**Background**

An ergonomics laboratory runs lifting and posture trials with warehouse staff. Two cameras and a host computer in the room already follow the spine and recognise a poor posture. What is missing is a way to tell the wearer at once, without sound or a screen. The laboratory needs a posture feedback harness: it is worn on the trunk and gives a touch cue on the back when the host calls for one. It need not help with lifting. The laboratory's own workshop will build five a year.

**Goals**

- Give separate cues at four places on the back: left and right, high and low.
- Keep the cue in contact with the back from upright to 40 degrees of forward lean. The host first calls it at 25 degrees.
- Fit waists of 850 to 1,000 mm over clothing, and adjust by 100 mm for back length.
- Run for seven hours on a charge, and recharge overnight from a 5 V USB-C supply.
- Open at the waist with one hand, without losing the setting.
- Let all electrical parts come off without tools, so that the rest can be washed between wearers.

**Constraints**

- Worn over a size L high-visibility vest, which is supplied with each harness. Together they weigh at most 1.1 kg.
- Own supply of 3.7 V nominal; 2.4 GHz radio link to the host.
- Every strap attachment holds 200 N. Any electrical connection outside the electronics takes a 100 N snag.
- Nothing at the waist stands more than 100 mm off the clothing, because the trials take place between racks.
- Sweat must not reach the electrical parts.
- The wearer can cut the power from outside.
- Parts and materials cost at most 300 euros per harness, with no dedicated tooling.

---

**Keeping a cue on a back that bends**

The brief asks for a signal, not a lifting force, so there is no frame, hip hinge or thigh cuff. The problem is to hold four small vibrators against a back that changes length. I estimate that the path of a shoulder strap, from the back over the shoulder to the flank, shortens by 68 mm at 25 degrees of lean and by nearly 100 mm at 40. Plain webbing set snug upright would be loose just when the cue is due.

So an elastic lies under each shoulder strap. It is 218 mm long free and 360 mm upright, at 0.14 N/mm: 142 × 0.14 = 20 N. At 25 degrees 74 mm of stretch remains, which gives 10 N, and at 40 degrees about 6 N. Half that free length at the same stretch would have only 71 mm to give, and would lose almost all its pull at 25 degrees. That is why the elastic runs from the strap's rear end down to the ribs. The webbing beside it has 33 mm of slack. It comes taut when the elastic is at 175/218 = 80% stretch, and then takes the 200 N.

**Panel, belt and the gap between them**

Vibrators sewn into the vest would be simplest, but a size L vest hangs loose on a small wearer and would have to be washed with its wiring. I use a separate back panel, hung from the shoulder straps and tied down to a padded belt. A single piece from shoulder to waist would need several sizes. Two link straps across a 95 mm gap adjust by 25 mm in and 100 mm out instead, and bend freely.

The electronics could sit on the panel, but a box 60 mm deep there would meet every chair back and hang its weight on the shoulders. They go on the belt at the right hip.

The panel's skin is polyurethane-coated polyester cloth, 0.8 mm thick, 380 mm wide and 290 mm high. Behind it a 0.8 mm polypropylene sheet leads the straps' pull through 5 mm of closed-cell foam to the vibrators. These are 10 mm coin motors at 12,000 rpm, with no load but their own eccentric mass. Each sits in a printed cup 22 mm across. The cups stand 5.5 mm proud of the mesh lining, so the panel bears on them and not on the lining. They are 152 mm apart across the back and 120 mm apart in height.

The belt has an 8 mm foam core between cloth layers, with 50 mm webbing sewn along it for 280 mm to each side of the spine. Three rows of 18 mm holes, 84 in all, lighten the core. The pad is 670 mm long, which leaves 80 mm between its ends at the smallest girth of 750 mm.

**Straps that hold their length**

All link and shoulder webbing is 25 mm polyester, 1.5 mm thick; 200 N gives 200/(25 × 1.5) = 5.3 MPa, and such webbing breaks above 50 MPa, or about 2 kN. In the ladder locks and the belt buckle the loaded run pinches its own tail under a nose bar. The slot beside that bar is about 2 mm wide. It passes one ply, but a sewn double end of 3.1 mm stops there, so no strap can run out. The price is that these lengths are set slack, or with the nose lifted.

The belt has a side-release buckle, since a ladder lock alone would lose the girth each time the belt is opened. In front, toothed cam buckles adjust the shoulder straps by 80 mm in and 120 mm out. Snap hooks join them to rings on the flanks, 260 mm from the spine, where a bend shortens the straps less than in front.

The steel hook is weakest at the top of its throat, where its back narrows to 1.87 × 4 mm, 2.9 mm off the line of pull: 200 × 2.9/2.33 + 200/7.5 = 276 MPa. The ring's 4 mm bar, taken as simply supported, sees 200 × 33/4/6.28 = 263 MPa. Both stay below the steel's 355 MPa.

**The box on the hip**

The case holds a 2,000 mAh lithium polymer cell and a 70 × 56 mm board with radio, charger, regulators and motor drivers. Four motors starting together draw 4 × 120 = 480 mA, within the 500 mA of their regulator. With 350 mA for the radio the total is 830 mA, under the 1 A fuse. At 270 mA, charging takes 2,000/270 = 7.4 h plus the taper.

A rocker switch in the front wall cuts both regulators. The floor is closed: a webbing loop runs between it and a screwed-on plate, round the belt, and closes with hook and loop.

The loom's M8 socket sits in the top wall. I make that wall 6 mm thick against 2 mm for the other walls, and sink the socket's hexagon in a pocket so that it can't turn. For 100 N on the plug I estimate 7 MPa across the printed layers, still to be tested.

**Making five a year**

The cost limit rules out moulds and dies. Cloth, webbing and foam are cut flat by laser and sewn. Case, lid, loop plate and cups are printed in PETG. The case prints on its floor, with short bridges over its windows. The loop plate prints on its outer face, so that the layers run along the bar that holds the loop. The cups are solid, to pass the vibration on. Buckles, rings, hooks, eyelets, motors, sealed connectors and the vest are bought.

**One cable from hip to back**

A five-core loom, 3.5 mm thick, leaves the case, follows the belt's top edge under a hook-and-loop keeper, and climbs to the panel through a sleeve. Slack for the link straps let right out is tucked into an open loop of the belt's channel band. Inside the panel a releasable tie, rated 180 N, binds the loom to a bridge of tape. A collar bonded behind the tie stops the loom from slipping. A snag ends there, before the potted splice where the loom divides into four pairs. Each motor has its own sealed plug.

**Sewing first, electronics last**

All sewing on the panel is done before the loom goes in. The loom is soldered and potted on the bench, laid into the foam and tied down; the motors are plugged in and the lining closes over them. Straps go through their hardware before their ends are sewn back. For washing, the case comes off by its loop; lining, cups, sleeve and keeper peel open, and the tie releases. A motor is changed the same way.

**Check against the brief**

- Four cues: met in layout. How well they are felt through clothing is to be tested.
- Contact to 40 degrees: to be tested. By estimate 10 N per strap remains at 25 degrees and 6 N at 40, so the cue is weakest in the deepest bend.
- Waist: met, 750 to 1,150 mm. Back length: met, 125 mm.
- Seven hours: to be tested. It allows 2,000/7 = 286 mA on average. Motors running a tenth of the time take 32 mA of that, and the radio's average decides.
- Overnight charge: met by calculation.
- One-hand opening, girth kept: met.
- Electrical parts off without tools: met.
- Mass: to be tested. With a 1.5 mm skin of synthetic leather and a solid belt core I estimate 1.21 kg with the vest, 10% over. Metal rings, locks, hooks and cam buckles make up about 165 g; I keep them for the 200 N. At 400 g/m² for the skin, the coated cloth of skin and top band saves 102 g and the holes in the core 26 g: 1,211 − 102 − 26 = 1,083 g. Cables add about 12 g, which leaves only 5 g in hand for the parts on the board, thread and glue, none of which is in the sum, so the harness must be weighed with its vest before release. They may well need more than 5 g. The belt's tail must then lose up to 150 mm, since the brief asks for waists to 1,000 mm and not 1,150. The case keeps its depth: 6 mm less would save about 9 g, and leave less wall over the loom's socket. The 0.8 mm skin must pass the 200 N pull test at its seams and eyelets.
- 3.7 V supply: met. 2.4 GHz link: to be tested, since the body can shade a radio on the hip.
- 200 N at strap attachments: to be tested. Webbing, hook and ring hold by calculation; the ladder locks, buckles, case loop, seams, eyelets and tied cords need a pull test.
- 100 N snag: to be tested on case, moulded plug, loom, tie and collar.
- Stand-off: to be measured as worn; about 97 mm as drawn. Binding and case loop lie 6 mm thick under the belt, and the case leans out by 10 degrees, so its upper outer edge stands 6 + 11.7 + 64.5 cos 10° + 74.5 sin 10° = 94 mm off, and about 3 mm more at its corners, where the belt curves away. Each further degree of lean adds about 1.1 mm. If that takes it past 100 mm, the case must become shallower after all.
- Sweat: to be tested. Gaskets, cup films and the potted splice are there for it.
- Outside stop: met.
- No dedicated tooling: met.
- 300 euros: not costed. Stock webbing and hardware, laser-cut cloth and printed plastics serve it, but all parts and materials must be priced before the first harness is built.

design.py (build123d, millimetres) builds the pieces and their assembly, and ends with product, the parts list, where each made piece names the folder of its shop programs. Its other words: bodies: what moves as one, the first standing still; joins: how the copies of a body hold; joints: a tree, each at 0 in the pose drawn; cables: drawn only; order: each copy with the way it comes from, and how far; show: about six seconds of the product at work; stands: false if it is held, hung or bolted down; mounted: what a wall, door or bench holds; slings: cloth or cord fast to two bodies; bends: pressed aside as the other moves; yearly: how many are made in a year; spec: the ratings, loads, sizes and flows of such a product; drives: what moves each axis. Part 1 of 3:

FILE: design.py
"""Posture feedback harness: a back panel with four vibration motors, hung from shoulder straps and strapped to a padded belt
that carries the radio, the drivers and the cell. The wearer faces +y. Cameras and host computer stand in the room and are left out."""

import functools
import math
from collections import namedtuple

from build123d import *


WAIST_Z = 130  # the belt's middle over the vest's hem; all other heights count from it

# Webbing and its hardware, to the 25 and 50 mm standard widths
WEB_W, WEB_T, BELT_WEB_W = 25, 1.5, 50
CLOTH_T = 1
PLY = WEB_T + 0.1  # from one layer of a sewn lap to the next
BAR_R, NIP = 2, 0.2  # the bars that webbing turns round, and how far a friction bar presses into it
WRAP_R, FOLD_R = BAR_R + WEB_T / 2, 1.5 * WEB_T
EYE_L = 10  # from a bar to the lap that closes the webbing round it
SLOT_PLAY = 1  # a slot is this much wider than its webbing
# Ladder lock, from the bar that its tab turns round: x outward, y up
LOCK_W, LOCK_CHEEK = 31, [(-3.5, 5), (9, 5), (12, -18), (11, -32), (0, -32)]
WRAP_BAR, NOSE_BAR, THUMB_L, THUMB_ANGLE = (8.5, -18), (5, -23), 6, -65  # the slot between these bars passes one ply only, and stops the finger loop's lap
COVER_BARS, COVER_BAR, COVER_BAR_R = [(6.5, 1), (7, -9.5)], (3.5, 6), 1.2
RING_W, RING_H, RING_CORNER = 33, 16, 4  # along the middle of the ring's bar
HOOK_R, HOOK_WIRE, HOOK_W, HOOK_L, HOOK_THROAT, HOOK_EYE_W, HOOK_PLAY = 7, 4.5, 4, 44, 29, 32, 0.8
MOUTH_Y, GATE_T, GATE_LAP = 3, 0.4, 1.5  # the gate is free for 26 mm: 3 N and 740 MPa let the ring's bar through

# Belt: the inner face runs from the spine round the right hip in straights and arcs (turn, radius)
BELT_BACK_Y, BELT_H = -113, 85
BACK_FLAT, RING_FLAT, HIP_FLAT, FLANK_FLAT = 42, 30, 56, 10
BACK_ARC, HIP_ARC, FLANK_ARC = (22, 60), (46, 78), (36, 45)
CORE_T = 8
CORE_HOLE_D, CORE_HOLE_ZS = 18, (-24, 0, 24)  # cut out to save mass, in rows between the channel band's seams and on to the pad's ends
PAD_T = CORE_T + 2 * CLOTH_T
BINDING_LEG = 10
LOBE_DROP = 12
CHANNEL_H, CHANNEL_PITCH, CHANNEL_SEAMS, CHANNEL_END = 74, 47, 7, 6
TOPSTITCH_Z = 30  # a row of stitches runs along each edge of the band
CHANNEL_RISE, CHANNEL_RAMP, CHANNEL_R, CHANNEL_CROWN, CHANNEL_CROWN_R = 4, 8, 5, 0.8, 30  # between two seams the band stands off as an open loop
RING_Z, REAR_RING_LEAN, TAB_FOOT_Z = 46, 40, -40
FRONT_RING_RUN, FRONT_RING_LEAN = 260, 25  # on the flanks, where a bend shortens the straps least
KEEPER_W, KEEPER_RUN, KEEPER_LEG = 15, 122, 14
GIRTH_RANGE, PAD_GAP = (750, 1150), 80  # the gap between the pad's ends at the least girth
ANCHOR_RUN = 280  # from the spine: the webbing is sewn to the pad so far
TAIL_KEEPER_W, TAIL_KEEPER_RUN, TAIL_KEEPER_LAP = 20, 315, 30
# Side-release buckles, whose wrap and nose bars make a ladder lock: x from the middle, y outward
# The wrap bar stands high and close to the nose: the loaded run kinks under the nose and pinches the tail, and the slot between the bars passes one ply only
Clasp = namedtuple("Clasp", "webbing length width thick wall mouth bar wrap nose window")
BELT_CLASP = Clasp(BELT_WEB_W, 96, 58, 13, 2, 22, 3, (40, 3.3), (44.5, -3.3), (18, 8))
CHEST_CLASP = Clasp(WEB_W, 76, 32, 10, 1.7, 16, BAR_R, (30, 2.8), (35, -0.5), (14, 6))
CLASP_PRONG, BUCKLE_STAND = 3, 3
BUCKLE_L, BUCKLE_CHEEK, BUCKLE_IN, BUCKLE_OUT, BUCKLE_BED = 44, 3, 7.5, 11, 3  # the cam buckles of the shoulder straps
CAM_X, CAM_R, CAM_PIN_D, CAM_PIN_H, LEVER_L, LEVER_T, LEVER_REST, LEVER_OPEN = 13, 4.5, 4, 7, 32, 3, 6, 70
# The cam's teeth lie on a spiral, so that a pull draws them in: at 200 N it presses with 360 N, and it can close from 1.0 to 0.6 over the bed
BITE_R, BITE_WEDGE, TOOTH_H, TOOTH_STEP, TOOTH_ANGLES = 5.8, 14, 0.5, 12, (-34, 38)

# Back panel, in the flat: s across from the spine, h up from the lower edge, depth from the middle of the skin
PANEL_Y, PANEL_Z, PANEL_H = -178.65, 138, 290
PANEL_LOW_S, PANEL_TOP_S, PANEL_CUT, PANEL_CORNER_R = 190, 162, (18, 20), 3
SKIN_T, BAND_H = 0.8, 50  # the top band is a second layer, sewn on flat
SPINE_FLAT, WRAP_AROUND_R = 15, 120
CORNER_S, CORNER_HEADING, CORNER_TURN, CORNER_R = 88, 38, 28, 42
EYELET_AT, EYELET_D, EYELET_BORE, EYELET_WALL, EYELET_RIM = (143, PANEL_H - 20), 18, 10, 0.5, 1
EYELET_HOLE = EYELET_BORE + 2 * (EYELET_WALL - NIP)  # cut small, so that it grips the barrel
TACK_L, TACK_W, TACK_DEPTH, TACK_HS, PAD_TACK_H = 21, 0.9, 0.3, (12, 22, 32), 218  # stitch grooves: three bar tacks on each lock tab, and an upright one on the pad
PAD_SEAM_S, PAD_SEAM_HS = 68, (110, 205)  # and two upright seams through skin, stiffener and foam, between the motors
STIFFENER_T, FOAM_T = 0.8, 5
FOAM_S, FOAM_LOW, FOAM_TOP = 116, 45, PANEL_H - BAND_H
FASTENER_T = 1.5  # hook and loop, closed
LINING_STEP, LINING_R, LINING_SEAM, LINING_TAPE_L = 60, 2.5, 16, 175  # the lining closes with hook and loop at both sides
PATCH_W, PATCH_H, PATCH_LOW = 35, 40, 3
MOTOR_S, MOTOR_HS = 76, (92, 212)
TRUNK_W, BRANCH_W = 8, 4  # the ways for the leads in the foam
SPLICE_W, SPLICE_T, SPLICE_L, SPLICE_H = 8.4, 4.8, 30, 52  # loom and leads are soldered together in a filled sleeve, which seals on each; the foam's way grips it
PAIR_D, PAIR_L, PAIR_SPIGOT, PAIR_S = 4.5, 10, (3, 5), 38  # each half of a motor's sealed connector; the foam's way grips it
SLEEVE_S, SLEEVE_W, SLEEVE_R, SLEEVE_TOP, SLEEVE_DROP = 71, 14, 2.8, 16, 45
ANCHOR_AT, ANCHOR_W, ANCHOR_LEG, ANCHOR_NECK = (40, 38), 6, 16, 5  # the loom's strain relief: a bridge of tape, bar-tacked to the skin at both ends
LOOM_TIE_W, LOOM_TIE_T, LOOM_TIE_HEAD = 3.6, 1.2, (4.5, 5.5, 6.5)  # a 3.6 mm cable tie binds the loom to the bridge
STOP_D, STOP_L, STOP_GAP = 5, 10, 2  # a collar is bonded to the loom behind the tie

# Vibration motors: 10 mm coin type in printed cups
MOTOR_D, MOTOR_T, CAN_T, SPINDLE_D = 10, 3.4, 0.2, 0.8
CUP_D, CUP_H, CUP_FLOOR, CUP_CHAMFER, CUP_PLAY, FILM_T = 22, 4.7, 1.2, 1, 0.2, 0.3
CUP_SLOT, CUP_SLOT_L, CUP_NOTCH, MOTOR_TAB = 3.4, 9.5, 0.7, 2  # the leads' way out, potted with flexible adhesive

# Link straps
LOCK_Z, LOCK_TILT, LINK_LAP, TAB_LAP = 124, 15, 25, 40  # under load the lock swings into line with its strap, and bites harder
LINK_TRAVEL, LINK_TAKE_UP = 100, 25  # pulled in, the sewn lap runs past the lock's open back as far as the wrap bar
TWIST_Z, TWIST_SLANT, TWIST_TURN, TWIST_R, TWIST_PITCH = 52, 35, 52, 4, 24
FINGER_LOOP_R, FINGER_LOOP_FLARE, FINGER_LOOP_LAP = 10, 16, 20

# Shoulder straps: from the rear end over the shoulder and down the chest
SHOULDER_LEAN, SHOULDER_START, SHOULDER_RISE = 6, (-117, 431), 34
SHOULDER_END, SHOULDER_REAR_R, SHOULDER_TOP = 31, 70, 45
SHOULDER_X, CHEST_ARC = 88, (80, 120)  # the strap's plane at the belt's height, and its curve down the chest
SHOULDER_TAKE_UP, SHOULDER_LET_OUT = 80, 120  # from the setting that gives this wearer 20 N
PAD_END_ARC, FRONT_LAP, FRONT_ANGLE = (17, 20), 40, 21  # at the pad's end the strap turns back toward the flank, and the front strap is sewn on slanting outward
# An elastic lies under each strap from its rear end to the ribs, and keeps the motors pressed on the back. The webbing is slack beside it, and limits it.
#   Working length 360 upright and 218 free, 0.14 N/mm: 20 N at 65% stretch, about half of its full stretch
#   Trunk lean -10, 25, 30 and 45 degrees: +29, -68, -79 and -105 mm, which leaves 24, 10, 9 and 5 N
#   The webbing is taut at +33 mm, 80% stretch, and then carries the load
ELASTIC_T, ELASTIC_LAP, ELASTIC_FROM, ELASTIC_TO = 1, 25, 9, 113  # from the strap's rear end, and past the pad's front end
SLACK_WAVES, SLACK_H, SLACK_R, SLACK_SLANT, SLACK_LIFT = 2, 20, 5, 9, 3  # its slanted waves turn the strap from the chest to the flank
GUIDE_W, GUIDE_R, GUIDE_RAMP, GUIDE_RUNS = 15, 1.5, 3.5, (95, 240)  # the elastic slides under two guides on the pad
HEM_L, HEM_SLANT = 12, 20  # the sewn-back end, too thick to pass the buckle
SHOULDER_PAD_W, SHOULDER_FOAM_T = 42, 4
CORD_D, CORD_R, CORD_HOLE_AT, CORD_TAKE_UP = 3, 8.5, 16, (2.3, 0.7)  # the cord lies so far off the middle of each eyelet
FOLD_BACK, STRAP_EYELET_D, STRAP_EYELET_BORE = 45, 14, 8  # the rear end is folded under, and an eyelet is set through both plies
CORD_HOLE = STRAP_EYELET_BORE + 2 * (EYELET_WALL - NIP)

# Chest strap
CHEST_STRAP_AT, CHEST_BOW, CHEST_BEND_R, CHEST_TAIL = 18, 9.5, 20, 50

# Case, a hard box on the right hip: x along the belt, y up, z out from the back of its floor
CASE_W, CASE_H, CASE_D, LID_D, CASE_R, LID_CHAMFER = 110, 105, 54, 6, 3, 2
CASE_SAG, CASE_REST_Y = 10, -22  # it leans out at the top, and rests on the belt's lower edge
WALL, FLOOR, FIT, LIP_H, LIP_T, LEAD_IN = 2, 3, 0.3, 3, 1.5, 0.5
TOP_WALL, PORT_SEAT = 6, 3.5  # the top is thick from post to post, and the M8 socket's hexagon is sunk in it: 100 N on the plug gives 7 MPa
POST_X, POST_Y, POST_W = 48, 45.5, 12  # for the lid's four flush black screws
INSERT_D, INSERT_L, INSERT_HOLE, INSERT_HOLE_L = 3.5, 4, 3.4, 6  # knurled M2.5 heat-set inserts, in holes that print 0.2 small
SCREW_D, SCREW_HOLE, SUNK_HEAD_D, CAP_HEAD_D = 2.5, 2.9, 5.6, 4.5  # ISO 10642 and ISO 4762
LID_SCREW_L, BOARD_SCREW_L = 10, 6
KEY_X, KEY_W, GASKET_T, GASKET_GAP = 35, 4, 1, 0.7  # a key lets the lid on one way round only; the foam gasket is squeezed by 30%
GROOVE_AT, GROOVE = (-37, 29), (24, 3, 0.8)  # thumb groove in the top
PLATE_W, PLATE_T, PLATE_TOP, PLATE_WAY = 76, 4.5, 43, (BELT_WEB_W + 1.5, 1.7)  # the belt loop runs between this plate and the closed floor
PLATE_SCREWS, PLATE_SCREW_L, PLATE_HOLE_L, PLATE_BOSS_H = [(x, y) for x in (-32.5, 32.5) for y in (-13, 26)], 8, 5, 6.4
CASE_LOOP_LAP = 75
CELL, CELL_PLAY, CELL_PAD_T, CELL_SQUEEZE = (52, 10, 34), 0.5, 2, 0.5  # 103450 cell with its protection board
BAY_H, BAY_WALL, RIB_L = 26, 1.5, 40
RIBBON_W, RIBBON_T, RIBBON_R, RIBBON_TAB = 15, 0.3, 3, 22
BOARD_W, BOARD_H, BOARD_T, BOARD_R, BOARD_Z = 70, 56, 1.6, 2, 8
BOARD_Y = CASE_H / 2 - TOP_WALL - 0.5 - BOARD_H / 2
BOARD_HOLES, BOARD_HOLE_D, BOSS_D = [(x, y) for x in (-30.5, 30.5) for y in (-23, 14)], 2.7, 7.5
USB_X, USB_WINDOW, WINDOW_R = 14, (13, 7.5), 1  # for a USB-C plug's overmould
PH_PITCH, PH_SOCKET, PH_PLUG, PH_PIN_Y, PH_PROUD = 2, (3.9, 7.6, 4.8), (1.8, 6.85, 3.6), 1.35, 2  # JST PH side entry
PH_UPRIGHT, PH_UPRIGHT_Y = (3.9, 6, 4.5), 2.8  # JST PH top entry
PH_GRIP = 0.04  # the plug is this much wider than its socket
COVER_T, COVER_LAP, COVER_BUNG, COVER_NIP, TETHER, STUD_D, STUD_BARB = 1.5, 2, 1.4, 0.2, (16, 5), 2.5, 0.6  # the charging port's cover
PORT_AT, PORT_D, PORT_L, PORT_FLANGE, PORT_BACK = (-14, 32), 10, 7, (13, 3), (9, 4)  # M8 socket to IEC 61076-2-104, on an M10 x 0.75 barrel
COUPLING_D, COUPLING_L, COUPLING_RING, ELBOW_D, ELBOW_H, BOOT, BOOT_TURN = 8, 5.5, (10, 7), 9, 19.5, (26, 5.5), 40  # its angled plug, which screws into M8 x 1
CONTACT_D, CONTACT_L, CONTACT_CIRCLE = 1, 3.5, 3.4  # five pins, and how far they enter the socket's sleeves
PORT_NUT = (16, 5)  # ISO 4035
LOOM_SOCKET, CELL_SOCKET, SWITCH_SOCKET = (-14, 24, 180), (-4, -22, 0), (14, -22, 0)  # on the board: x, y, turn
SWITCH_AT, SWITCH_CUT = (-20, 34), (13.2, 19.4)  # 19 x 13 rocker switch in the front wall
SWITCH_BODY, SWITCH_BEZEL, SWITCH_TAB, SWITCH_TAB_X = (19, 12.7, 11), (21, 15, 2), (0.8, 4.8, 6), 3.5
SEAL_T, SEAL_GAP = 1, 0.8  # the gasket under its bezel is squeezed by 20%
ROCKER_L, ROCKER_W, ROCKER_ENDS, BARB, BARB_L = 16.6, 10, (3, 5), 0.7, 8
LAMP_AT, LAMP_HOLE = (-2, 38), 3.2  # 3 mm power lamp
LAMP_D, LAMP_H, LAMP_RIM, LAMP_LEG, LAMP_PITCH = 3, 5.2, (3.8, 1), (0.5, 0.5, 4), 2.54
LOOM_D = 3.5
WIRE_D, CORE_D, BIGHT_R, BIGHT_Z = 1.2, 0.9, 11, -15
LEAD_D, LEAD_PITCH, LEAD_BEND_R = 0.8, 0.9, 5
SERVICE_LOOP = 30  # the M8 socket's leads run so far down and back, so that it goes into its pocket and out again while they are plugged in
LEAN_RANGE, WARNING_LEAN = [-10, 45], 25

# Vest as worn, in level sections: z, half width, back, front, y of the widest line, fullness; without its folds
VEST_ROWS = [
    (-WAIST_Z, 184, -148, 156, 0, 2.3), (-105, 172, -134, 152, 5, 2.2), (-80, 158, -119, 148, 10, 2.15), (-55, 147, -112, 144, 15, 2.15),
    (-25, 145, -112, 143, 17, 2.25), (10, 145, -112, 143, 17, 2.25), (45, 145, -111, 140, 17, 2.2), (80, 151, -113, 135, 14, 2.1),
    (120, 162, -130, 132, 9, 2.1), (165, 173, -154, 131, 3, 2.1), (210, 178, -164, 130, -3, 2.05), (255, 180, -166, 129, -7, 2.05),
    (300, 181, -166, 128, -9, 2.05), (340, 181, -164, 124, -11, 2.1), (375, 179, -157, 114, -13, 2.3), (405, 174, -142, 97, -16, 2.4),
    (428, 158, -125, 75, -19, 2.5), (445, 130, -109, 55, -22, 2.5), (461, 101, -94, 42, -24, 2.3), (478, 80, -81, 35, -22, 2.2), (494, 69, -71, 35, -18, 2.1),
]
VEST_T, VEST_TOP, TAPE_LAYER = 1, 492, (0.05, 0.6)
YOKE_BACK_Z, YOKE_FRONT_Z = 142, 275
ARMHOLE_X, ARMHOLE_Z, ARMHOLE_R, ARMHOLE_HEM, NECK_X, NECK_Z = 158, 172, 30, 6, 70, 290
TAPE_W, TAPE_Z, TAPE_X, VEST_HEM = 50, 36, 74, 10


# ---- Courses: a start and steps of (length, turn), for all that is cut flat and then follows the body

def arc(turn, radius):
    return math.radians(abs(turn)) * radius, turn


def stepped(length, turn):
    if not turn:
        return Pos(length, 0)
    side = length / math.radians(turn)
    return Pos(0, side) * Rot(0, 0, turn) * Pos(0, -side)


def run_of(steps):
    return sum(length for length, _ in steps)


def first(steps, run):
    """The steps up to that run."""
    taken = []
    for length, turn in steps:
        if run > 1e-6:
            taken.append((min(length, run), turn * min(1, run / length)))
        run -= length
    return taken


def station(course, run):
    place, steps = course
    for step in first(steps, run):
        place = place * stepped(*step)
    return place


def stretch(course, start, end):
    return station(course, start), first(first(course[1], end)[::-1], end - start)[::-1]


def both_ways(steps, y=0):
    """The course that runs through these steps to either side of (0, y)."""
    end = station((Pos(0, y), steps), run_of(steps))
    (length, turn), rest = steps[0], steps[1:]
    return Location((-end.position.X, end.position.Y, 0), (0, 0, -sum(t for _, t in steps))), [*rest[::-1], (2 * length, 2 * turn), *rest]


def reeved(*bars):
    """The course of a strap round bars (x, y, radius): positive turns left, and the two ends have radius 0."""
    runs = []
    for (x0, y0, r0), (x1, y1, r1) in zip(bars, bars[1:]):
        span = math.hypot(x1 - x0, y1 - y0)
        runs.append((math.sqrt(span**2 - (r1 - r0) ** 2), math.degrees(math.atan2(y1 - y0, x1 - x0) - math.asin((r1 - r0) / span))))
    steps = [(runs[0][0], 0)]
    for (_, before), (length, after), (_, _, r) in zip(runs, runs[1:], bars[1:]):
        steps += [arc(math.copysign((after - before) * math.copysign(1, r) % 360, r), abs(r)), (length, 0)]
    return Location((*bars[0][:2], 0), (0, 0, runs[0][1])), steps


def sewn_eye(place, lap, radius=WRAP_R):
    """The first bars of a strap that turns round a bar at place and leaves along its x; its end is lapped on it and sewn."""
    ply = PLY - radius
    return [(*flat_xy(place * Pos(EYE_L + lap, ply)), 0), (*flat_xy(place * Pos(EYE_L, ply + 2 * WRAP_R)), -2 * WRAP_R), (*flat_xy(place), radius)]


def hem(ply):
    """The steps of an end that is turned back to the left, until it lies ply off the strap."""
    ramp = (2 * FOLD_R * math.cos(math.radians(HEM_SLANT)) - ply) / math.sin(math.radians(HEM_SLANT))
    return [arc(180 + HEM_SLANT, FOLD_R), (ramp, 0), arc(-HEM_SLANT, FOLD_R)]


def reach_back(steps):
    return -station((Location(), steps), run_of(steps)).position.X


def strip(course, near, far):
    """The section of a layer that lies from near to far on the right of a course."""
    with BuildSketch() as section:
        with BuildLine():
            ends = []
            for offset in (near, far):
                here, side = course[0], Pos(0, -offset)
                for length, turn in course[1]:
                    a, mid, b = ((here * stepped(length * f, turn * f) * side).position for f in (0, 0.5, 1))
                    ThreePointArc(a, mid, b) if turn else Line(a, b)
                    here = here * stepped(length, turn)
                ends.append(((course[0] * side).position, b))
            for a, b in zip(*ends):
                Line(a, b)
        make_face()
    return section.sketch


def strap(course, width=WEB_W, near=-WEB_T / 2, far=WEB_T / 2):
    with BuildPart() as webbing:
        extrude(strip(course, near, far), amount=width / 2, both=True)
    return webbing.part


# ---- Folds: (x, y, heading, turn, radius) in the flat; the cloth beyond (x, y) along heading rolls up by turn

def fold_frame(fold):
    return Location((*fold[:2], 0), (0, 0, fold[2]))


def fold_width(fold):
    return arc(*fold[3:])[0]


def folded(fold, share=1):
    side, frame = math.copysign(fold[4], fold[3]), fold_frame(fold)
    return frame * Pos(0, 0, side) * Rot(0, -fold[3] * share, 0) * Pos(-fold_width(fold) * share, 0, -side) * frame.inverse()


def fold_share(fold, x, y):
    """How far through the fold a point of the flat lies, from 0 to 1."""
    return min(max((fold_frame(fold).inverse() * Pos(x, y)).position.X / fold_width(fold), 0), 1)


def draped_place(folds, x, y):
    place = Location()
    for fold in folds:
        place = place * folded(fold, fold_share(fold, x, y))
    return place * Pos(x, y)


def square_folds(steps, x=0):
    """A fold for each turn of a strap's steps, from x on. Gives the folds and where they end."""
    folds = []
    for length, turn in steps:
        if turn:
            folds.append((x, 0, 0, turn, length / math.radians(abs(turn))))
        x += length
    return folds, x


def between(faces, fold, start, end):
    window = fold_frame(fold) * Pos((start + end) / 2, 0) * Face.make_rect(end - start, 4000)
    return [f for face in faces for common in face.intersect(window) or [] for f in common.faces()]


def draped(outline, low, high, folds):
    """A flat outline as a layer from low to high, rolled through each fold in turn."""
    with BuildPart() as cloth:
        place, rest = Location(), outline.faces()
        for fold in folds:
            frame, width = fold_frame(fold), fold_width(fold)
            for face in between(rest, fold, -2000, 0):
                extrude(place * Pos(0, 0, low) * face, amount=high - low, dir=Plane(place).z_dir)
            for face in between(rest, fold, 0, width):
                corners = (frame.inverse() * face).vertices()
                (a0, b0), (a1, b1) = ((min(ys), max(ys)) for ys in ([v.Y for v in corners if abs(v.X - x) < 1e-3] for x in (0, width)))
                sections = []
                for f in (0, 0.25, 0.5, 0.75, 1):
                    a, b = a0 + f * (a1 - a0), b0 + f * (b1 - b0)
                    rim = Wire.make_polygon([(f * width, a, low), (f * width, b, low), (f * width, b, high), (f * width, a, high)])
                    sections.append(place * folded(fold, f) * frame * Face(rim))
                if abs(a1 - a0) + abs(b1 - b0) > 1e-3:
                    loft(sections)
                else:
                    roller = Axis((0, 0, math.copysign(fold[4], fold[3])), (0, -math.copysign(1, fold[3]), 0))
                    revolve(sections[0], roller.located(place * frame), abs(fold[3]))
            place, rest = place * folded(fold), between(rest, fold, width, 2000)
        for face in rest:
            extrude(place * Pos(0, 0, low) * face, amount=high - low, dir=Plane(place).z_dir)
    return cloth.part


def flat_xy(place):
    return place.position.X, place.position.Y


def aimed(start, end):
    """The place at start whose y axis points to end, both in the same plane."""
    return Location((*start, 0), (0, 0, math.degrees(math.atan2(start[0] - end[0], end[1] - start[1]))))


# ---- Where things lie

WAIST = Pos(0, 0, WAIST_Z)
UPRIGHT = Plane((0, 0, 0), x_dir=(0, -1, 0), z_dir=(-1, 0, 0)).location  # at a station of the belt: x outward, y up
SIDES = (1, -1)  # right, left

BELT_REAR = [(BACK_FLAT, 0), arc(*BACK_ARC), (RING_FLAT, 0), arc(*HIP_ARC), (HIP_FLAT, 0), arc(*FLANK_ARC), (FLANK_FLAT, 0)]
FRONT_RUN = run_of(BELT_REAR)
FRONT_TURN = 180 - BACK_ARC[0] - HIP_ARC[0] - FLANK_ARC[0]
FRONT_R = station((Location(), BELT_REAR), FRONT_RUN).position.X / math.sin(math.radians(FRONT_TURN))
BELT_HALF = [*BELT_REAR, arc(FRONT_TURN, FRONT_R)]
GIRTH = 2 * run_of(BELT_HALF)
WAISTLINE = both_ways(BELT_HALF, BELT_BACK_Y)
PAD_RUN = (GIRTH_RANGE[0] - PAD_GAP) / 2
RING_RUN, HIP_RUN = run_of(BELT_REAR[:2]) + (WEB_W + SLOT_PLAY) / 2, run_of(BELT_REAR[:4]) + HIP_FLAT / 2
CHANNEL_RUN = CHANNEL_PITCH * (CHANNEL_SEAMS - 1) / 2 + CHANNEL_END
SEAM_RUNS = [CHANNEL_PITCH * (k - (CHANNEL_SEAMS - 1) / 2) for k in range(CHANNEL_SEAMS)]


def on_belt(run, out=0):
    """The station so far from the spine, positive to the right: x along the belt, y toward the body."""
    return station(WAISTLINE, GIRTH / 2 + run) * Pos(0, -out)


def belt_course(run):
    return stretch(WAISTLINE, GIRTH / 2 - run, GIRTH / 2 + run)


def belt_bar(run, radius, out):
    """The belt's arc at that run, as a bar for a layer that lies so far out."""
    return (*flat_xy(on_belt(run, -radius)), radius + out)


HEM = [*hem(PLY), (HEM_L, 0)]
STRAP_OUT = PAD_T + WEB_T / 2 + PLY  # buckle strap and tail lie on the webbing, and each comes back from the buckle on itself
TAIL_OUT = STRAP_OUT + PLY
TAIL_R, NOSE_R = FRONT_R + TAIL_OUT, WRAP_R - NIP
BELT_WRAP_R = BELT_CLASP.bar + WEB_T / 2
BELT_NOSE_R = BELT_WRAP_R - NIP
FLANK_RUN, LAP_RUN = run_of(BELT_REAR[:5]), ANCHOR_RUN - 1.5 * BELT_WEB_W
FRONT_CENTRE = flat_xy(on_belt(FRONT_RUN, -FRONT_R))
BELT_WEBBING = belt_course(ANCHOR_RUN)
BELT_BUCKLE_RUN = GIRTH_RANGE[0] - TAIL_KEEPER_RUN - (TAIL_KEEPER_W + BELT_CLASP.length) / 2  # at the pad's left end: at the least girth it meets the keeper
BUCKLE = on_belt(-BELT_BUCKLE_RUN, STRAP_OUT + BUCKLE_STAND) * Rot(0, 0, 180)
BUCKLE_NOSE = flat_xy(BUCKLE * Pos(*BELT_CLASP.nose))
TAIL_RUNS = reeved(
    (*flat_xy(on_belt(LAP_RUN, STRAP_OUT)), 0),
    belt_bar(FLANK_RUN, FLANK_ARC[1], STRAP_OUT),
    belt_bar(FRONT_RUN, FRONT_R, STRAP_OUT),
    (*BUCKLE_NOSE, -BELT_NOSE_R - PLY),
    (*flat_xy(BUCKLE * Pos(*BELT_CLASP.wrap)), -BELT_WRAP_R),
    (*BUCKLE_NOSE, BELT_NOSE_R),
    (*FRONT_CENTRE, -TAIL_R),
    (*flat_xy(on_belt(TAIL_KEEPER_RUN - TAIL_KEEPER_W / 2, TAIL_OUT) * Pos(-reach_back(HEM), 0)), 0),
)
BELT_TAIL = TAIL_RUNS[0], [*TAIL_RUNS[1], *HEM]  # its sewn-back end can't pass the buckle
BUCKLE_EYE, ROUND_FRONT = Rot(0, 180, 0) * BUCKLE * Pos(-BELT_CLASP.nose[0], BELT_CLASP.nose[1]), (*FRONT_CENTRE, -FRONT_R - STRAP_OUT)
BUCKLE_STRAP = reeved(  # turned over for the left side
    *sewn_eye(reeved((*flat_xy(BUCKLE_EYE), BELT_WRAP_R), ROUND_FRONT)[0], LINK_LAP, BELT_WRAP_R),
    ROUND_FRONT,
    (*flat_xy(on_belt(FLANK_RUN, -FLANK_ARC[1])), -FLANK_ARC[1] - STRAP_OUT),
    (*flat_xy(on_belt(LAP_RUN, STRAP_OUT)), 0),
)
BUCKLE_FLAT = both_ways([(BUCKLE_L / 2, 0)])
BUCKLE_BAR = Pos(2 * BAR_R - BUCKLE_L / 2, PLY + WRAP_R)
BUCKLE_CAM = Pos(CAM_X, WEB_T / 2 - CAM_PIN_H)

# The channel band is sewn down through webbing and pad at each seam
SEAM_OUT = PAD_T + 1.5 * WEB_T
CHANNEL_BARS = [
    (0, -FOLD_R, 0), (CHANNEL_RAMP, CHANNEL_R, CHANNEL_RISE), (CHANNEL_PITCH / 2, CHANNEL_CROWN_R, CHANNEL_RISE + CHANNEL_CROWN), (CHANNEL_PITCH - CHANNEL_RAMP, CHANNEL_R, CHANNEL_RISE),
]
CHANNELS = reeved(
    (*flat_xy(on_belt(-CHANNEL_RUN, SEAM_OUT)), 0),
    *[(*flat_xy(on_belt(seam + run, SEAM_OUT + rise - radius)), radius) for seam in SEAM_RUNS for run, radius, rise in CHANNEL_BARS if seam + run <= SEAM_RUNS[-1]],
    (*flat_xy(on_belt(CHANNEL_RUN, SEAM_OUT)), 0),
)

BELT_EDGES = [(x, BELT_H / 2 - WEB_T) for x in (0, PAD_T)]  # the centres of the binding's two upper corners
REAR_RING = Pos(PAD_T / 2, RING_Z) * Rot(0, 0, -REAR_RING_LEAN)
RING_TAB = reeved(  # it straddles the belt, and is bar-tacked through pad and webbing
    (-FOLD_R, TAB_FOOT_Z, 0),
    (*BELT_EDGES[0], -FOLD_R),
    (*flat_xy(REAR_RING), -WRAP_R),
    (*BELT_EDGES[1], -FOLD_R),
    (PAD_T + FOLD_R, -BELT_WEB_W / 2, 0),
)
FRONT_RING_AT = Pos(TAIL_OUT + WRAP_R, BELT_WEB_W / 2)
FRONT_RING = FRONT_RING_AT * Rot(0, 0, -FRONT_RING_LEAN)
RING_LOOP = reeved(*sewn_eye(FRONT_RING_AT * Rot(0, 0, -90), TAB_LAP), (TAIL_OUT, -BELT_WEB_W / 2, 0))  # box-stitched through tail, webbing and pad
CLOTH_PLY = CLOTH_T + PLY - WEB_T
TAIL_KEEPER_R = (TAIL_OUT + WEB_T / 2 - NIP - PAD_T) / 2
LOOP_X = PAD_T + CLOTH_T / 2 + TAIL_KEEPER_R
TAIL_KEEPER = reeved(
    (LOOP_X + TAIL_KEEPER_R, -TAIL_KEEPER_LAP / 2, 0),
    (LOOP_X, BELT_WEB_W / 2, TAIL_KEEPER_R),
    (LOOP_X + CLOTH_PLY / 2, -BELT_WEB_W / 2, TAIL_KEEPER_R + CLOTH_PLY / 2),
    (LOOP_X + TAIL_KEEPER_R + CLOTH_PLY, TAIL_KEEPER_LAP / 2, 0),
)
LOOM_Z, LOOM_GRIP_R = BELT_H / 2 + LOOM_D / 2, (LOOM_D + CLOTH_T) / 2 - NIP
KEEPER_OUT = PAD_T + WEB_T + CLOTH_T / 2


def loom_loop(leg):
    """Self-gripping hook-and-loop tape: one leg is sewn down, and the other closes on it, tight round the loom."""
    return reeved((-leg, 0, 0), (0, LOOM_GRIP_R, LOOM_GRIP_R), (-ANCHOR_NECK, CLOTH_PLY + BAR_R, -BAR_R), (-leg, CLOTH_PLY, 0))


KEEPER = loom_loop(KEEPER_LEG)
KEEPER_PLACE = WAIST * on_belt(KEEPER_RUN) * UPRIGHT * Pos(KEEPER_OUT, LOOM_Z) * Rot(0, 180, -270)
REAR_STATIONS, FRONT_STATIONS = ([WAIST * on_belt(side * run) * UPRIGHT for side in SIDES] for run in (RING_RUN, FRONT_RING_RUN))

PANEL = WAIST * Plane((0, PANEL_Y - TAPE_LAYER[1] - FASTENER_T, PANEL_Z), x_dir=(1, 0, 0), z_dir=(0, -1, 0)).location  # its motors bear on the vest's tapes
STIFFENER_IN = -SKIN_T / 2 - STIFFENER_T
FOAM_IN = STIFFENER_IN - FOAM_T
LINING_IN = FOAM_IN - CLOTH_T
PATCH_IN = -SKIN_T / 2 - CLOTH_T


def panel_folds(side=1):
    """The panel wraps round the ribs, and its upper corner lies forward over the shoulder blade."""
    return [(side * SPINE_FLAT, 0, 90 - side * 90, -BACK_ARC[0], WRAP_AROUND_R), (side * CORNER_S, PANEL_H, 90 - side * (90 - CORNER_HEADING), -CORNER_TURN, CORNER_R)]


def on_panel(s, h, depth=0):
    return PANEL * draped_place(panel_folds(math.copysign(1, s)), s, h) * Pos(0, 0, depth)


FLAP_S = SPINE_FLAT + fold_width(panel_folds()[0])
FLAP = (REAR_STATIONS[0].inverse() * on_panel(FLAP_S, 0)).position
LINK_S, LINK_X = FLAP_S + FLAP.Z, FLAP.X + PATCH_IN - WEB_T / 2
LOCK = Pos(LINK_X - WRAP_R, LOCK_Z) * Rot(0, 0, -LOCK_TILT)
LOCK_TAB = reeved(*sewn_eye(Pos(LOCK.position) * Rot(0, 0, 90), TAB_LAP), (LINK_X, PANEL_Z + PATCH_H, 0))  # below the pad, bar-tacked through patch and skin
TACKS = [*((LINK_S, h, 0, TACK_L) for h in TACK_HS), (LINK_S, PAD_TACK_H, 90, TACK_L), (PAD_SEAM_S, sum(PAD_SEAM_HS) / 2, 90, PAD_SEAM_HS[1] - PAD_SEAM_HS[0])]
# The link strap rises from its ring, turns over the wrap bar and leaves under the nose, where its own loaded run pinches it
RING_TOP, NOSE = flat_xy(REAR_RING * Pos(0, RING_H)), flat_xy(LOCK * Pos(*NOSE_BAR))
LOADED_RUN = (*NOSE, -NOSE_R - PLY)
LINK = reeved(
    *sewn_eye(reeved((*RING_TOP, WRAP_R), LOADED_RUN)[0], LINK_LAP),
    LOADED_RUN,
    (*flat_xy(LOCK * Pos(*WRAP_BAR)), -WRAP_R),
    (*NOSE, NOSE_R),
    (NOSE[0] - NOSE_R, TWIST_Z, 0),
)
LINK_STRAP = LINK[0] * Rot(-90, 0, 0)

LINING_DEPTH = (FOAM_IN + LINING_IN) / 2
LINING_RAMP = (-LINING_DEPTH - SKIN_T / 2 - FASTENER_T - CLOTH_T / 2 - 2 * LINING_R * (1 - math.cos(math.radians(LINING_STEP)))) / math.sin(math.radians(LINING_STEP))
LINING = both_ways(
    [(SPINE_FLAT, 0), arc(BACK_ARC[0], WRAP_AROUND_R + LINING_DEPTH), (FOAM_S - FLAP_S, 0), arc(-LINING_STEP, LINING_R), (LINING_RAMP, 0), arc(LINING_STEP, LINING_R), (LINING_SEAM, 0)], -LINING_DEPTH
)
LINING_PLACE = on_panel(0, (FOAM_LOW + FOAM_TOP) / 2) * Rot(-90, 0, 0)
LINING_TAPE_S = FOAM_S + (2 * LINING_R * math.sin(math.radians(LINING_STEP)) + LINING_RAMP * math.cos(math.radians(LINING_STEP))) + LINING_SEAM / 2
SLEEVE = Location(), [(SLEEVE_W - 4, 0), arc(180, SLEEVE_R), (SLEEVE_W, 0), arc(180, SLEEVE_R + CLOTH_PLY / 2), (SLEEVE_W - 2, 0)]  # hook-and-loop tape, its lap toward the body
ANCHOR_DEPTH = -(SKIN_T + CLOTH_T) / 2
ANCHOR = on_panel(*ANCHOR_AT, ANCHOR_DEPTH) * Rot(-90, 0, 0)  # x along the loom, y toward the body


def anchor_foot(run, radius=0):
    """A bar that holds the anchor's tape down on the skin, so far along the loom from the bridge's middle."""
    return (*flat_xy(ANCHOR.inverse() * on_panel(ANCHOR_AT[0] + run, ANCHOR_AT[1], ANCHOR_DEPTH - radius)), radius)


LOOM_ANCHOR = reeved(
    anchor_foot(-ANCHOR_LEG),
    anchor_foot(-ANCHOR_NECK, GUIDE_R),
    *[(side * LOOM_TIE_W / 2, LOOM_TIE_T - GUIDE_R, -GUIDE_R) for side in SIDES[::-1]],
    anchor_foot(ANCHOR_NECK, GUIDE_R),
    anchor_foot(ANCHOR_LEG),
)
BRIDGE_DEPTH = ANCHOR_DEPTH - LOOM_TIE_T
LOOM_TIE_R, LOOM_TIE_X = (CLOTH_T + LOOM_TIE_T) / 2, -(ANCHOR_W + CLOTH_T) / 2
LOOM_TIE = reeved(  # from its head under the bridge, and back over the loom
    (LOOM_TIE_X - LOOM_TIE_T, -LOOM_TIE_R, 0),
    (ANCHOR_W / 2, 0, LOOM_TIE_R),
    (0, LOOM_GRIP_R, (LOOM_D + LOOM_TIE_T) / 2 - NIP),
    (LOOM_TIE_X - LOOM_TIE_T, LOOM_TIE_R, 0),
)
STOP_S = ANCHOR_AT[0] - (LOOM_TIE_W + STOP_L) / 2 - STOP_GAP
ACROSS = Plane((0, 0, 0), x_dir=(0, 1, 0), z_dir=(-1, 0, 0)).location  # on the panel: x up, y toward the body
# The cups stand on coins of hook and loop on the foam, which springs them and parts them from the stiffener, and 5.5 proud of the lining: the panel bears on them
MOTORS = [on_panel(side * MOTOR_S, h, FOAM_IN - FASTENER_T - FILM_T - CUP_H) * Rot(0, 0, 90 + side * 90) for h in MOTOR_HS for side in SIDES]
PAIRS = [on_panel(side * PAIR_S, h, FOAM_IN + PAIR_D / 2) * Rot(0, side * 90, 0) for h in MOTOR_HS for side in SIDES]  # z toward the motor
SPLICE = on_panel(0, SPLICE_H, FOAM_IN + SPLICE_T / 2) * Rot(-90, 0, 0)
LEAD_LANES = {(side, row, pole): (side * (LEAD_PITCH - pole * LEAD_PITCH / 2), (0.5 - row) * 1.5 * LEAD_D) for row in (0, 1) for side in SIDES for pole in SIDES}  # in the splice
EYELETS = [on_panel(side * EYELET_AT[0], EYELET_AT[1]) for side in SIDES]

RING_TOPS = [place * FRONT_RING * Pos(0, RING_H) for place in FRONT_STATIONS]
SHOULDERS = [WAIST * Pos(side * SHOULDER_X, 0) * Rot(0, side * SHOULDER_LEAN, 0) * Plane.YZ.location for side in SIDES]
SHOULDER_REAR = Location((*SHOULDER_START, 0), (0, 0, SHOULDER_RISE))
SHOULDER_OVER = [(SHOULDER_END, 0), arc(-SHOULDER_RISE, SHOULDER_REAR_R), (SHOULDER_TOP, 0), arc(-CHEST_ARC[0], CHEST_ARC[1])]
CHEST_RUN = run_of(SHOULDER_OVER)
PAD_END_BEND = arc(-PAD_END_ARC[0], PAD_END_ARC[1])
SHOULDER = SHOULDER_REAR, [*SHOULDER_OVER, PAD_END_BEND, (FRONT_LAP, 0)]
FRONT_START = CHEST_RUN + PAD_END_BEND[0]
SHOULDER_PAD = stretch(SHOULDER, FOLD_BACK + SLOT_PLAY, CHEST_RUN)
ELASTIC_PLY = ELASTIC_T + PLY - WEB_T
ELASTIC_LAYER = WEB_T / 2 + ELASTIC_PLY - ELASTIC_T, WEB_T / 2 + ELASTIC_PLY
FOLD_PLY = PLY + ELASTIC_PLY  # the elastic's end is caught in the fold
FOLD_UNDER = [
    arc(math.degrees((FOLD_BACK - SHOULDER_END) / SHOULDER_REAR_R), SHOULDER_REAR_R - FOLD_PLY), (SHOULDER_END - reach_back(hem(FOLD_PLY)), 0), *((length, -turn) for length, turn in hem(FOLD_PLY)[::-1]),
]
SHOULDER_STRAP = SHOULDER[0] * station((Location(), FOLD_UNDER), run_of(FOLD_UNDER)).inverse(), [*FOLD_UNDER, *SHOULDER[1]]
CORD_GRIP = (FOLD_PLY + WEB_T + CLOTH_T) / 2  # half of both plies, the elastic and the patch
CORD_EYE = station(SHOULDER, CORD_HOLE_AT) * Pos(0, (CLOTH_T - FOLD_PLY) / 2) * Rot(-90, 0, 0)
GUIDE_TOP, GUIDE_FOOT = (WEB_T + CLOTH_T) / 2, CLOTH_T / 2 - ELASTIC_LAYER[1]
GUIDE = reeved(
    (-SHOULDER_PAD_W / 2, GUIDE_FOOT, 0),
    (-WEB_W / 2 - GUIDE_RAMP, GUIDE_FOOT + GUIDE_R, GUIDE_R),
    *[(side * WEB_W / 2, GUIDE_TOP - GUIDE_R, -GUIDE_R) for side in SIDES[::-1]],
    (WEB_W / 2 + GUIDE_RAMP, GUIDE_FOOT + GUIDE_R, GUIDE_R),
    (SHOULDER_PAD_W / 2, GUIDE_FOOT, 0),
)
# The front strap from its lap on the shoulder strap, through its slack, to its lap on the elastic
SLACK_PITCH = (ELASTIC_TO - FRONT_LAP - SLACK_R) / (2 * SLACK_WAVES)
FRONT = reeved(
    (0, PLY, 0),
    *[(FRONT_LAP + SLACK_R + k * SLACK_PITCH, *((SLACK_H - SLACK_R, -SLACK_R) if k % 2 else (PLY + SLACK_R + (SLACK_LIFT if k else 0), SLACK_R))) for k in range(2 * SLACK_WAVES)],
    (ELASTIC_TO, SLACK_R, SLACK_R),
    (ELASTIC_TO + ELASTIC_LAP, 0, 0),
)
LAP_STEP = [arc(-HEM_SLANT, FOLD_R), ((PLY - 2 * FOLD_R * (1 - math.cos(math.radians(HEM_SLANT)))) / math.sin(math.radians(HEM_SLANT)), 0), arc(HEM_SLANT, FOLD_R)]  # past the lap it steps into the elastic's line
BUCKLE_RUN = run_of(FRONT[1]) + SHOULDER_TAKE_UP + CAM_X + BAR_R  # pulled right in, the lap meets the cam


def front_seam(side):
    return station(SHOULDER, FRONT_START) * Rot(0, -side * FRONT_ANGLE, 0)


def front_folds(side):
    """The waves of the slack, the step and the sewn-back end. Gives the folds and the cut length."""
    waves, lap_end = square_folds(FRONT[1])
    slack = [(x, y, side * math.copysign(SLACK_SLANT, turn), turn, radius) for x, y, _, turn, radius in waves]
    end, length = square_folds(HEM, BUCKLE_RUN + BUCKLE_L / 6 + SHOULDER_LET_OUT + reach_back(HEM))
    return [*slack, *square_folds(LAP_STEP, lap_end)[0], *end], length


def on_front_strap(side, run):
    """In the frame of its shoulder strap: x along the strap, y outward."""
    return front_seam(side) * FRONT[0] * Rot(-90, 0, 0) * draped_place(front_folds(side)[0], run, 0) * Rot(90, 0, 0)


def hook_place(buckle, ring_top):
    """In the buckle's plane, where the ring's upper bar passes through it."""
    here = buckle.inverse() * ring_top
    along = Plane(here).z_dir
    seat = here.position - along * (here.position.Z / along.Z)
    return buckle * aimed((seat.X, seat.Y), flat_xy(BUCKLE_BAR)) * Rot(0, 180, 0)


FRONT_STRAPS = [place * on_front_strap(side, 0) * Rot(-90, 0, 0) for side, place in zip(SIDES, SHOULDERS)]
STRAP_BUCKLES = [place * on_front_strap(side, BUCKLE_RUN) * Rot(0, 0, 180) for side, place in zip(SIDES, SHOULDERS)]
HOOKS = [hook_place(buckle, top) for buckle, top in zip(STRAP_BUCKLES, RING_TOPS)]  # the gate looks toward the body
TIE_SPAN = ((STRAP_BUCKLES[0] * BUCKLE_BAR).position - HOOKS[0].position).length - HOOK_L
FRONT_TIE = reeved(  # it goes on round the hook's eye a second time, and is bar-tacked through all plies
    (WRAP_R, TIE_SPAN - 2 * BAR_R, 0),
    (0, 0, -WRAP_R),
    (PLY / 2, TIE_SPAN, -WRAP_R - PLY / 2),
    (0, 0, -WRAP_R - PLY),
    (-WRAP_R - PLY, EYE_L, 0),
)
CHEST_SEAM = SHOULDERS[0] * station(SHOULDER, CHEST_RUN - CHEST_STRAP_AT) * Pos(0, WEB_T)
CHEST = Plane((0, CHEST_SEAM.position.Y, CHEST_SEAM.position.Z), x_dir=(1, 0, 0), z_dir=Vector(1, 0, 0).cross(Plane(CHEST_SEAM).y_dir)).location * Pos(0, CHEST_BOW)
CHEST_RUNS = reeved(  # from a shoulder strap round the buckle's bars, as in a ladder lock
    (*flat_xy(CHEST.inverse() * CHEST_SEAM * Pos(0, 0, WEB_W / 2)), 0),
    (*flat_xy(CHEST.inverse() * CHEST_SEAM * Pos(0, CHEST_BEND_R, -WEB_W / 2)), -CHEST_BEND_R),
    (*CHEST_CLASP.nose, -NOSE_R - PLY),
    (*CHEST_CLASP.wrap, -WRAP_R),
    (*CHEST_CLASP.nose, NOSE_R),
    (CHEST_CLASP.nose[0] + CHEST_TAIL + reach_back(HEM), -CHEST_BOW / 2, 0),
)
CHEST_STRAP = CHEST_RUNS[0], [*CHEST_RUNS[1], *HEM]  # its sewn-back end keeps the buckle's half on it


def cord_place(eyelet, eye):
    along = (eye.position - eyelet.position).normalized()
    return Plane((eye.position + eyelet.position + along * (CORD_TAKE_UP[0] - CORD_TAKE_UP[1])) / 2, x_dir=along, z_dir=along.cross(Plane(eyelet).z_dir + Plane(eye).z_dir)).location


CORDS = [cord_place(eyelet, shoulder * CORD_EYE) for eyelet, shoulder in zip(EYELETS, SHOULDERS)]
CORD_L = (EYELETS[0].position - (SHOULDERS[0] * CORD_EYE).position).length - sum(CORD_TAKE_UP)

HIP = WAIST * on_belt(HIP_RUN) * UPRIGHT
CASE_ON_HIP = Pos(PAD_T + WEB_T + NIP, WEB_T - BELT_H / 2) * Rot(0, 0, -CASE_SAG) * Pos(PLATE_T, -CASE_REST_Y) * Rot(0, 90, 0)
CASE = HIP * CASE_ON_HIP
PLATE_BAR = PLATE_T - PLATE_WAY[1]
PLATE_LOW = CASE_REST_Y - PLATE_BAR / 2

CASE_LOOP = reeved(  # closed by hook and loop: for washing, the case comes off, and so do loom and motors
    (-FOLD_R, -CASE_LOOP_LAP / 2, 0),
    *[(*edge, -FOLD_R) for edge in BELT_EDGES],
    *[(*flat_xy(CASE_ON_HIP * Pos(0, y, PLATE_BAR / 2 - PLATE_T)), -FOLD_R) for y in (PLATE_TOP - PLATE_BAR / 2, CASE_REST_Y)],
    (-WEB_T - FASTENER_T, WEB_T - BELT_H / 2, -FOLD_R),
    (-FOLD_R - WEB_T - FASTENER_T, CASE_LOOP_LAP / 2, 0),
)
POSTS = [(x * POST_X, y * POST_Y) for x in SIDES for y in SIDES]
BAY_W = CELL[1] + 2 * (CELL_PAD_T - CELL_SQUEEZE)
BAY_Y = -CASE_H / 2 + WALL + BAY_W / 2
CELL_Z = FLOOR + CELL_PAD_T - CELL_SQUEEZE + CELL[2] / 2
CELL_PAD_R, CELL_PAD_W = 1.5 * CELL_PAD_T, CELL[0] - 2 * CELL_PAD_T
CELL_PAD = both_ways(
    [(CELL[1] / 2 - CELL_PAD_T, 0), arc(90, CELL_PAD_R), (CELL[2] - 2 * CELL_PAD_T, 0), arc(90, CELL_PAD_R), (CELL[1] / 2 - CELL_PAD_T - FIT, 0)], -(CELL[2] + CELL_PAD_T) / 2
)
RIBBON = Location(((RIBBON_T - BAY_W) / 2, FLOOR + BAY_H - CELL_Z, 0), (0, 0, -90)), [
    (BAY_H - RIBBON_R - RIBBON_T / 2, 0), arc(90, RIBBON_R), (BAY_W - RIBBON_T - 2 * RIBBON_R, 0), arc(90, RIBBON_R), (BAY_H - RIBBON_R + RIBBON_TAB, 0),
]
BOARD = CASE * Pos(0, BOARD_Y, BOARD_Z)
SOCKETS = {poles: BOARD * Pos(x, y, BOARD_T) * Rot(0, 0, turn) for poles, (x, y, turn) in {5: LOOM_SOCKET, 3: CELL_SOCKET, 4: SWITCH_SOCKET}.items()}
SOCKETS[5] *= Pos(0, -PH_UPRIGHT_Y, PH_PIN_Y) * Rot(-90, 0, 0)
SOCKET_SIZES = {5: PH_UPRIGHT, 3: PH_SOCKET, 4: PH_SOCKET}
USB_Z = BOARD_Z + 2 * BOARD_T
PORT, USB = (CASE * Pos(x, CASE_H / 2, z) * Rot(-90, 0, 0) for x, z in (PORT_AT, (USB_X, USB_Z)))  # on the top wall: z outward, y toward the belt
PORT_PLUG = PORT * Rot(0, 0, 90 + BOOT_TURN)
SWITCH = CASE * Pos(CASE_W / 2 + SEAL_GAP, *SWITCH_AT) * Rot(0, 90, 0)
LAMP = CASE * Pos(CASE_W / 2 - WALL - LAMP_RIM[1], *LAMP_AT) * Rot(0, 90, 0)


# ---- Belt

def lobe(half_height):
    """The pad reaches lower over the spine."""
    with BuildSketch() as outline:
        with BuildLine():
            edge = Line((BACK_FLAT, 0), (BACK_FLAT, -half_height))
            fall = TangentArc(edge @ 1, (BACK_FLAT / 2, -half_height - LOBE_DROP / 2), tangent=(-1, 0))
            belly = TangentArc(fall @ 1, (-BACK_FLAT / 2, -half_height - LOBE_DROP / 2), tangent=fall % 1)
            rise = TangentArc(belly @ 1, (-BACK_FLAT, -half_height), tangent=belly % 1)
            Polyline(rise @ 1, (-BACK_FLAT, 0), edge @ 0)
        make_face()
    return outline.sketch


def belt_layer(near, far, inset=WEB_T):
    with BuildPart() as layer:
        extrude(strip(belt_course(PAD_RUN - inset), near, far), amount=BELT_H / 2 - inset, both=True)
        extrude(Plane.XZ.offset(near - BELT_BACK_Y) * lobe(BELT_H / 2 - inset), amount=far - near, dir=(0, -1, 0))
    return layer.part


def make_belt_lining():
    return belt_layer(0, CLOTH_T)


def make_belt_core():
    with BuildPart() as core:
        add(belt_layer(CLOTH_T, CLOTH_T + CORE_T))
        with Locations(*[on_belt((k + 0.5) * CHANNEL_PITCH / 2, PAD_T / 2) * Pos(0, 0, z) * Rot(90, 0, 0) for k in range(-14, 14) for z in CORE_HOLE_ZS]):
            Cylinder(CORE_HOLE_D / 2, 2 * CORE_T, mode=Mode.SUBTRACT)
    return core.part


def make_belt_cover():
    return belt_layer(CLOTH_T + CORE_T, PAD_T)


def make_belt_binding():
    with BuildPart() as tape:
        add(belt_layer(-WEB_T, PAD_T + WEB_T, 0))
        fillet([edge for edge in tape.edges() if max((edge @ f).Z for f in (0, 1)) < WEB_T - BELT_H / 2 or min((edge @ f).Z for f in (0, 1)) > 0], WEB_T)
        add(belt_layer(0, PAD_T), mode=Mode.SUBTRACT)
        add(belt_layer(-2 * WEB_T, PAD_T + 2 * WEB_T, BINDING_LEG), mode=Mode.SUBTRACT)
    return tape.part


def make_belt_channels():
    with BuildPart() as band:
        add(strap(CHANNELS, CHANNEL_H))
        with Locations(*[(0, 0, side * TOPSTITCH_Z) for side in SIDES]):
            add(strap(CHANNELS, TACK_W, WEB_T / 2 - TACK_DEPTH, WEB_T / 2 + TACK_DEPTH), mode=Mode.SUBTRACT)
    return band.part


def make_belt_webbing():
    return strap(BELT_WEBBING, BELT_WEB_W, PAD_T, PAD_T + WEB_T)


def make_belt_tail():
    return strap(BELT_TAIL, BELT_WEB_W)


def make_buckle_strap():
    return strap(BUCKLE_STRAP, BELT_WEB_W)


def make_tail_keeper():
    return strap(TAIL_KEEPER, TAIL_KEEPER_W, -CLOTH_T / 2, CLOTH_T / 2)


def clasp_end(clasp, side, bars):
    """The cheeks and bars at one end of a side-release buckle."""
    with BuildPart() as end:
        with BuildSketch():
            with Locations((side * (clasp.length / 2 + clasp.mouth) / 2, 0)):
                RectangleRounded(clasp.length / 2 - clasp.mouth, clasp.thick, clasp.wall / 2)
        extrude(amount=clasp.width / 2, both=True)
        with Locations((side * (clasp.length / 2 + clasp.mouth + CLASP_PRONG), 0)):
            Box(clasp.length, 2 * clasp.thick, clasp.webbing + SLOT_PLAY, mode=Mode.SUBTRACT)
        with Locations(*[(side * x, y) for x, y in bars]):
            Cylinder(clasp.bar, clasp.width)
    return end.part


def clasp_socket(clasp, *bars):
    from_mouth = (Align.MAX, Align.CENTER, Align.CENTER)
    with BuildPart() as socket:
        with Locations((clasp.mouth - FIT, 0)):
            Box(2 * clasp.mouth + clasp.wall, clasp.thick, clasp.width, align=from_mouth)
            Box(2 * clasp.mouth - clasp.wall, clasp.thick - 2 * clasp.wall, clasp.width - 2 * clasp.wall, align=from_mouth, mode=Mode.SUBTRACT)
        with Locations(*[(-clasp.window[0] / 2, 0, side * clasp.width / 2) for side in SIDES]):  # the prongs are pinched through these windows
            Box(clasp.window[0], clasp.thick, 2 * clasp.window[1], mode=Mode.SUBTRACT)
        add(clasp_end(clasp, -1, bars))
    return socket.part


def clasp_plug(clasp):
    edge, tip = clasp.width / 2 - clasp.wall - FIT, 1 - clasp.window[0]
    with BuildPart() as plug:
        with BuildSketch(Plane.XZ):
            root = clasp.mouth + clasp.wall
            Polygon((root, edge - CLASP_PRONG), (root, edge), (0, edge), (0, clasp.width / 2), (tip / 2, clasp.width / 2), (tip, edge - CLASP_PRONG), align=None)
            mirror(about=Plane.XZ)
            with Locations(((root + tip) / 2, 0)):
                Rectangle(root - tip, 2 * CLASP_PRONG)
        extrude(amount=clasp.thick / 2 - clasp.wall - FIT, both=True)
        add(clasp_end(clasp, 1, (clasp.wrap, clasp.nose)))
    return plug.part


def make_buckle():
    return clasp_socket(BELT_CLASP, BELT_CLASP.nose)


def make_buckle_plug():
    return clasp_plug(BELT_CLASP)


def make_ring_tab():
    return strap(RING_TAB)


def make_ring_loop():
    return strap(RING_LOOP)


def make_ring():
    with BuildPart() as ring:
        with BuildSketch(Plane.ZY, mode=Mode.PRIVATE) as path:
            with Locations((0, RING_H / 2)):
                RectangleRounded(RING_W, RING_H, RING_CORNER)
        with BuildSketch():
            Circle(BAR_R)
        sweep(path=path.sketch.wire())
    return ring.part


def make_loom_keeper():
    return strap(KEEPER, KEEPER_W, -CLOTH_T / 2, CLOTH_T / 2)


# ---- Straps and their hardware

def make_ladder_lock():
    with BuildPart() as lock:
        with BuildSketch() as cheek:
            Polygon(*LOCK_CHEEK[::-1], align=None)
            fillet(cheek.vertices(), BAR_R)
        extrude(amount=LOCK_W / 2, both=True)
        Box(4 * LOCK_W, 4 * LOCK_W, WEB_W + SLOT_PLAY, mode=Mode.SUBTRACT)
        with BuildSketch():
            with Locations((0, 0), WRAP_BAR):
                Circle(BAR_R)
            with Locations(*COVER_BARS):
                RectangleRounded(*COVER_BAR, COVER_BAR_R)
            with Locations(Location((*NOSE_BAR, 0), (0, 0, THUMB_ANGLE)) * Pos(THUMB_L / 2, 0)):  # a thumb lifts the nose to let go
                SlotCenterToCenter(THUMB_L, 2 * BAR_R)
        extrude(amount=LOCK_W / 2, both=True)
    return lock.part


def make_lock_tab():
    return strap(LOCK_TAB)


def make_strap_buckle():
    slot = WEB_W + SLOT_PLAY
    half = slot / 2 + BUCKLE_CHEEK
    with BuildPart() as frame:
        extrude(strip(BUCKLE_FLAT, -BUCKLE_IN, BUCKLE_OUT), amount=half, both=True)
        fillet(frame.edges().filter_by(Axis.Z), BAR_R)
        Box(2 * BUCKLE_L, BUCKLE_L, slot, mode=Mode.SUBTRACT)
        extrude(strip(stretch(BUCKLE_FLAT, BUCKLE_L / 3, BUCKLE_L), -WEB_T / 2 - BUCKLE_BED, -WEB_T / 2), amount=half, both=True)
        extrude(strip(stretch(BUCKLE_FLAT, BUCKLE_L / 3, BUCKLE_L / 2), WEB_T / 2 + NIP, WEB_T / 2 + BUCKLE_BED), amount=half, both=True)
        with Locations(BUCKLE_BAR):
            Cylinder(BAR_R, slot + BUCKLE_CHEEK)
        with Locations(BUCKLE_CAM):
            Cylinder(CAM_PIN_D / 2 + 0.1, 2 * half, mode=Mode.SUBTRACT)
    return frame.part


def make_strap_lever():
    """The bed lies toward +y, and the load pulls the webbing toward +x."""

    def on_spiral(angle, sunk):
        return flat_xy(Rot(0, 0, angle) * Pos(0, BITE_R * math.exp(math.tan(math.radians(BITE_WEDGE)) * math.radians(angle)) - sunk))

    teeth = [on_spiral(angle + share * TOOTH_STEP, sunk) for angle in range(TOOTH_ANGLES[0], TOOTH_ANGLES[1] + 1, TOOTH_STEP) for share, sunk in ((-0.5, TOOTH_H), (0, 0))]
    with BuildPart() as lever:
        with BuildSketch():
            Circle(CAM_R)
            Polygon((0, 0), *teeth, (-CAM_R, 0), align=None)
            with Locations(Rot(0, 0, LEVER_REST) * Pos(-LEVER_L / 2, LEVER_T / 2 - CAM_R)):
                SlotCenterToCenter(LEVER_L, LEVER_T)
        extrude(amount=WEB_W / 2 + FIT, both=True)
        Cylinder(CAM_PIN_D / 2, WEB_W + SLOT_PLAY + 2 * BUCKLE_CHEEK)
    return lever.part


def make_front_tie():
    return strap(FRONT_TIE)


def webbing_outline(length):
    with BuildSketch() as outline:
        Rectangle(length, WEB_W, align=(Align.MIN, Align.CENTER))
    return outline.sketch


def front_strap(side):
    folds, length = front_folds(side)
    return draped(webbing_outline(length), -WEB_T / 2, WEB_T / 2, folds)


def make_right_front_strap():
    return front_strap(1)


def make_left_front_strap():
    return front_strap(-1)
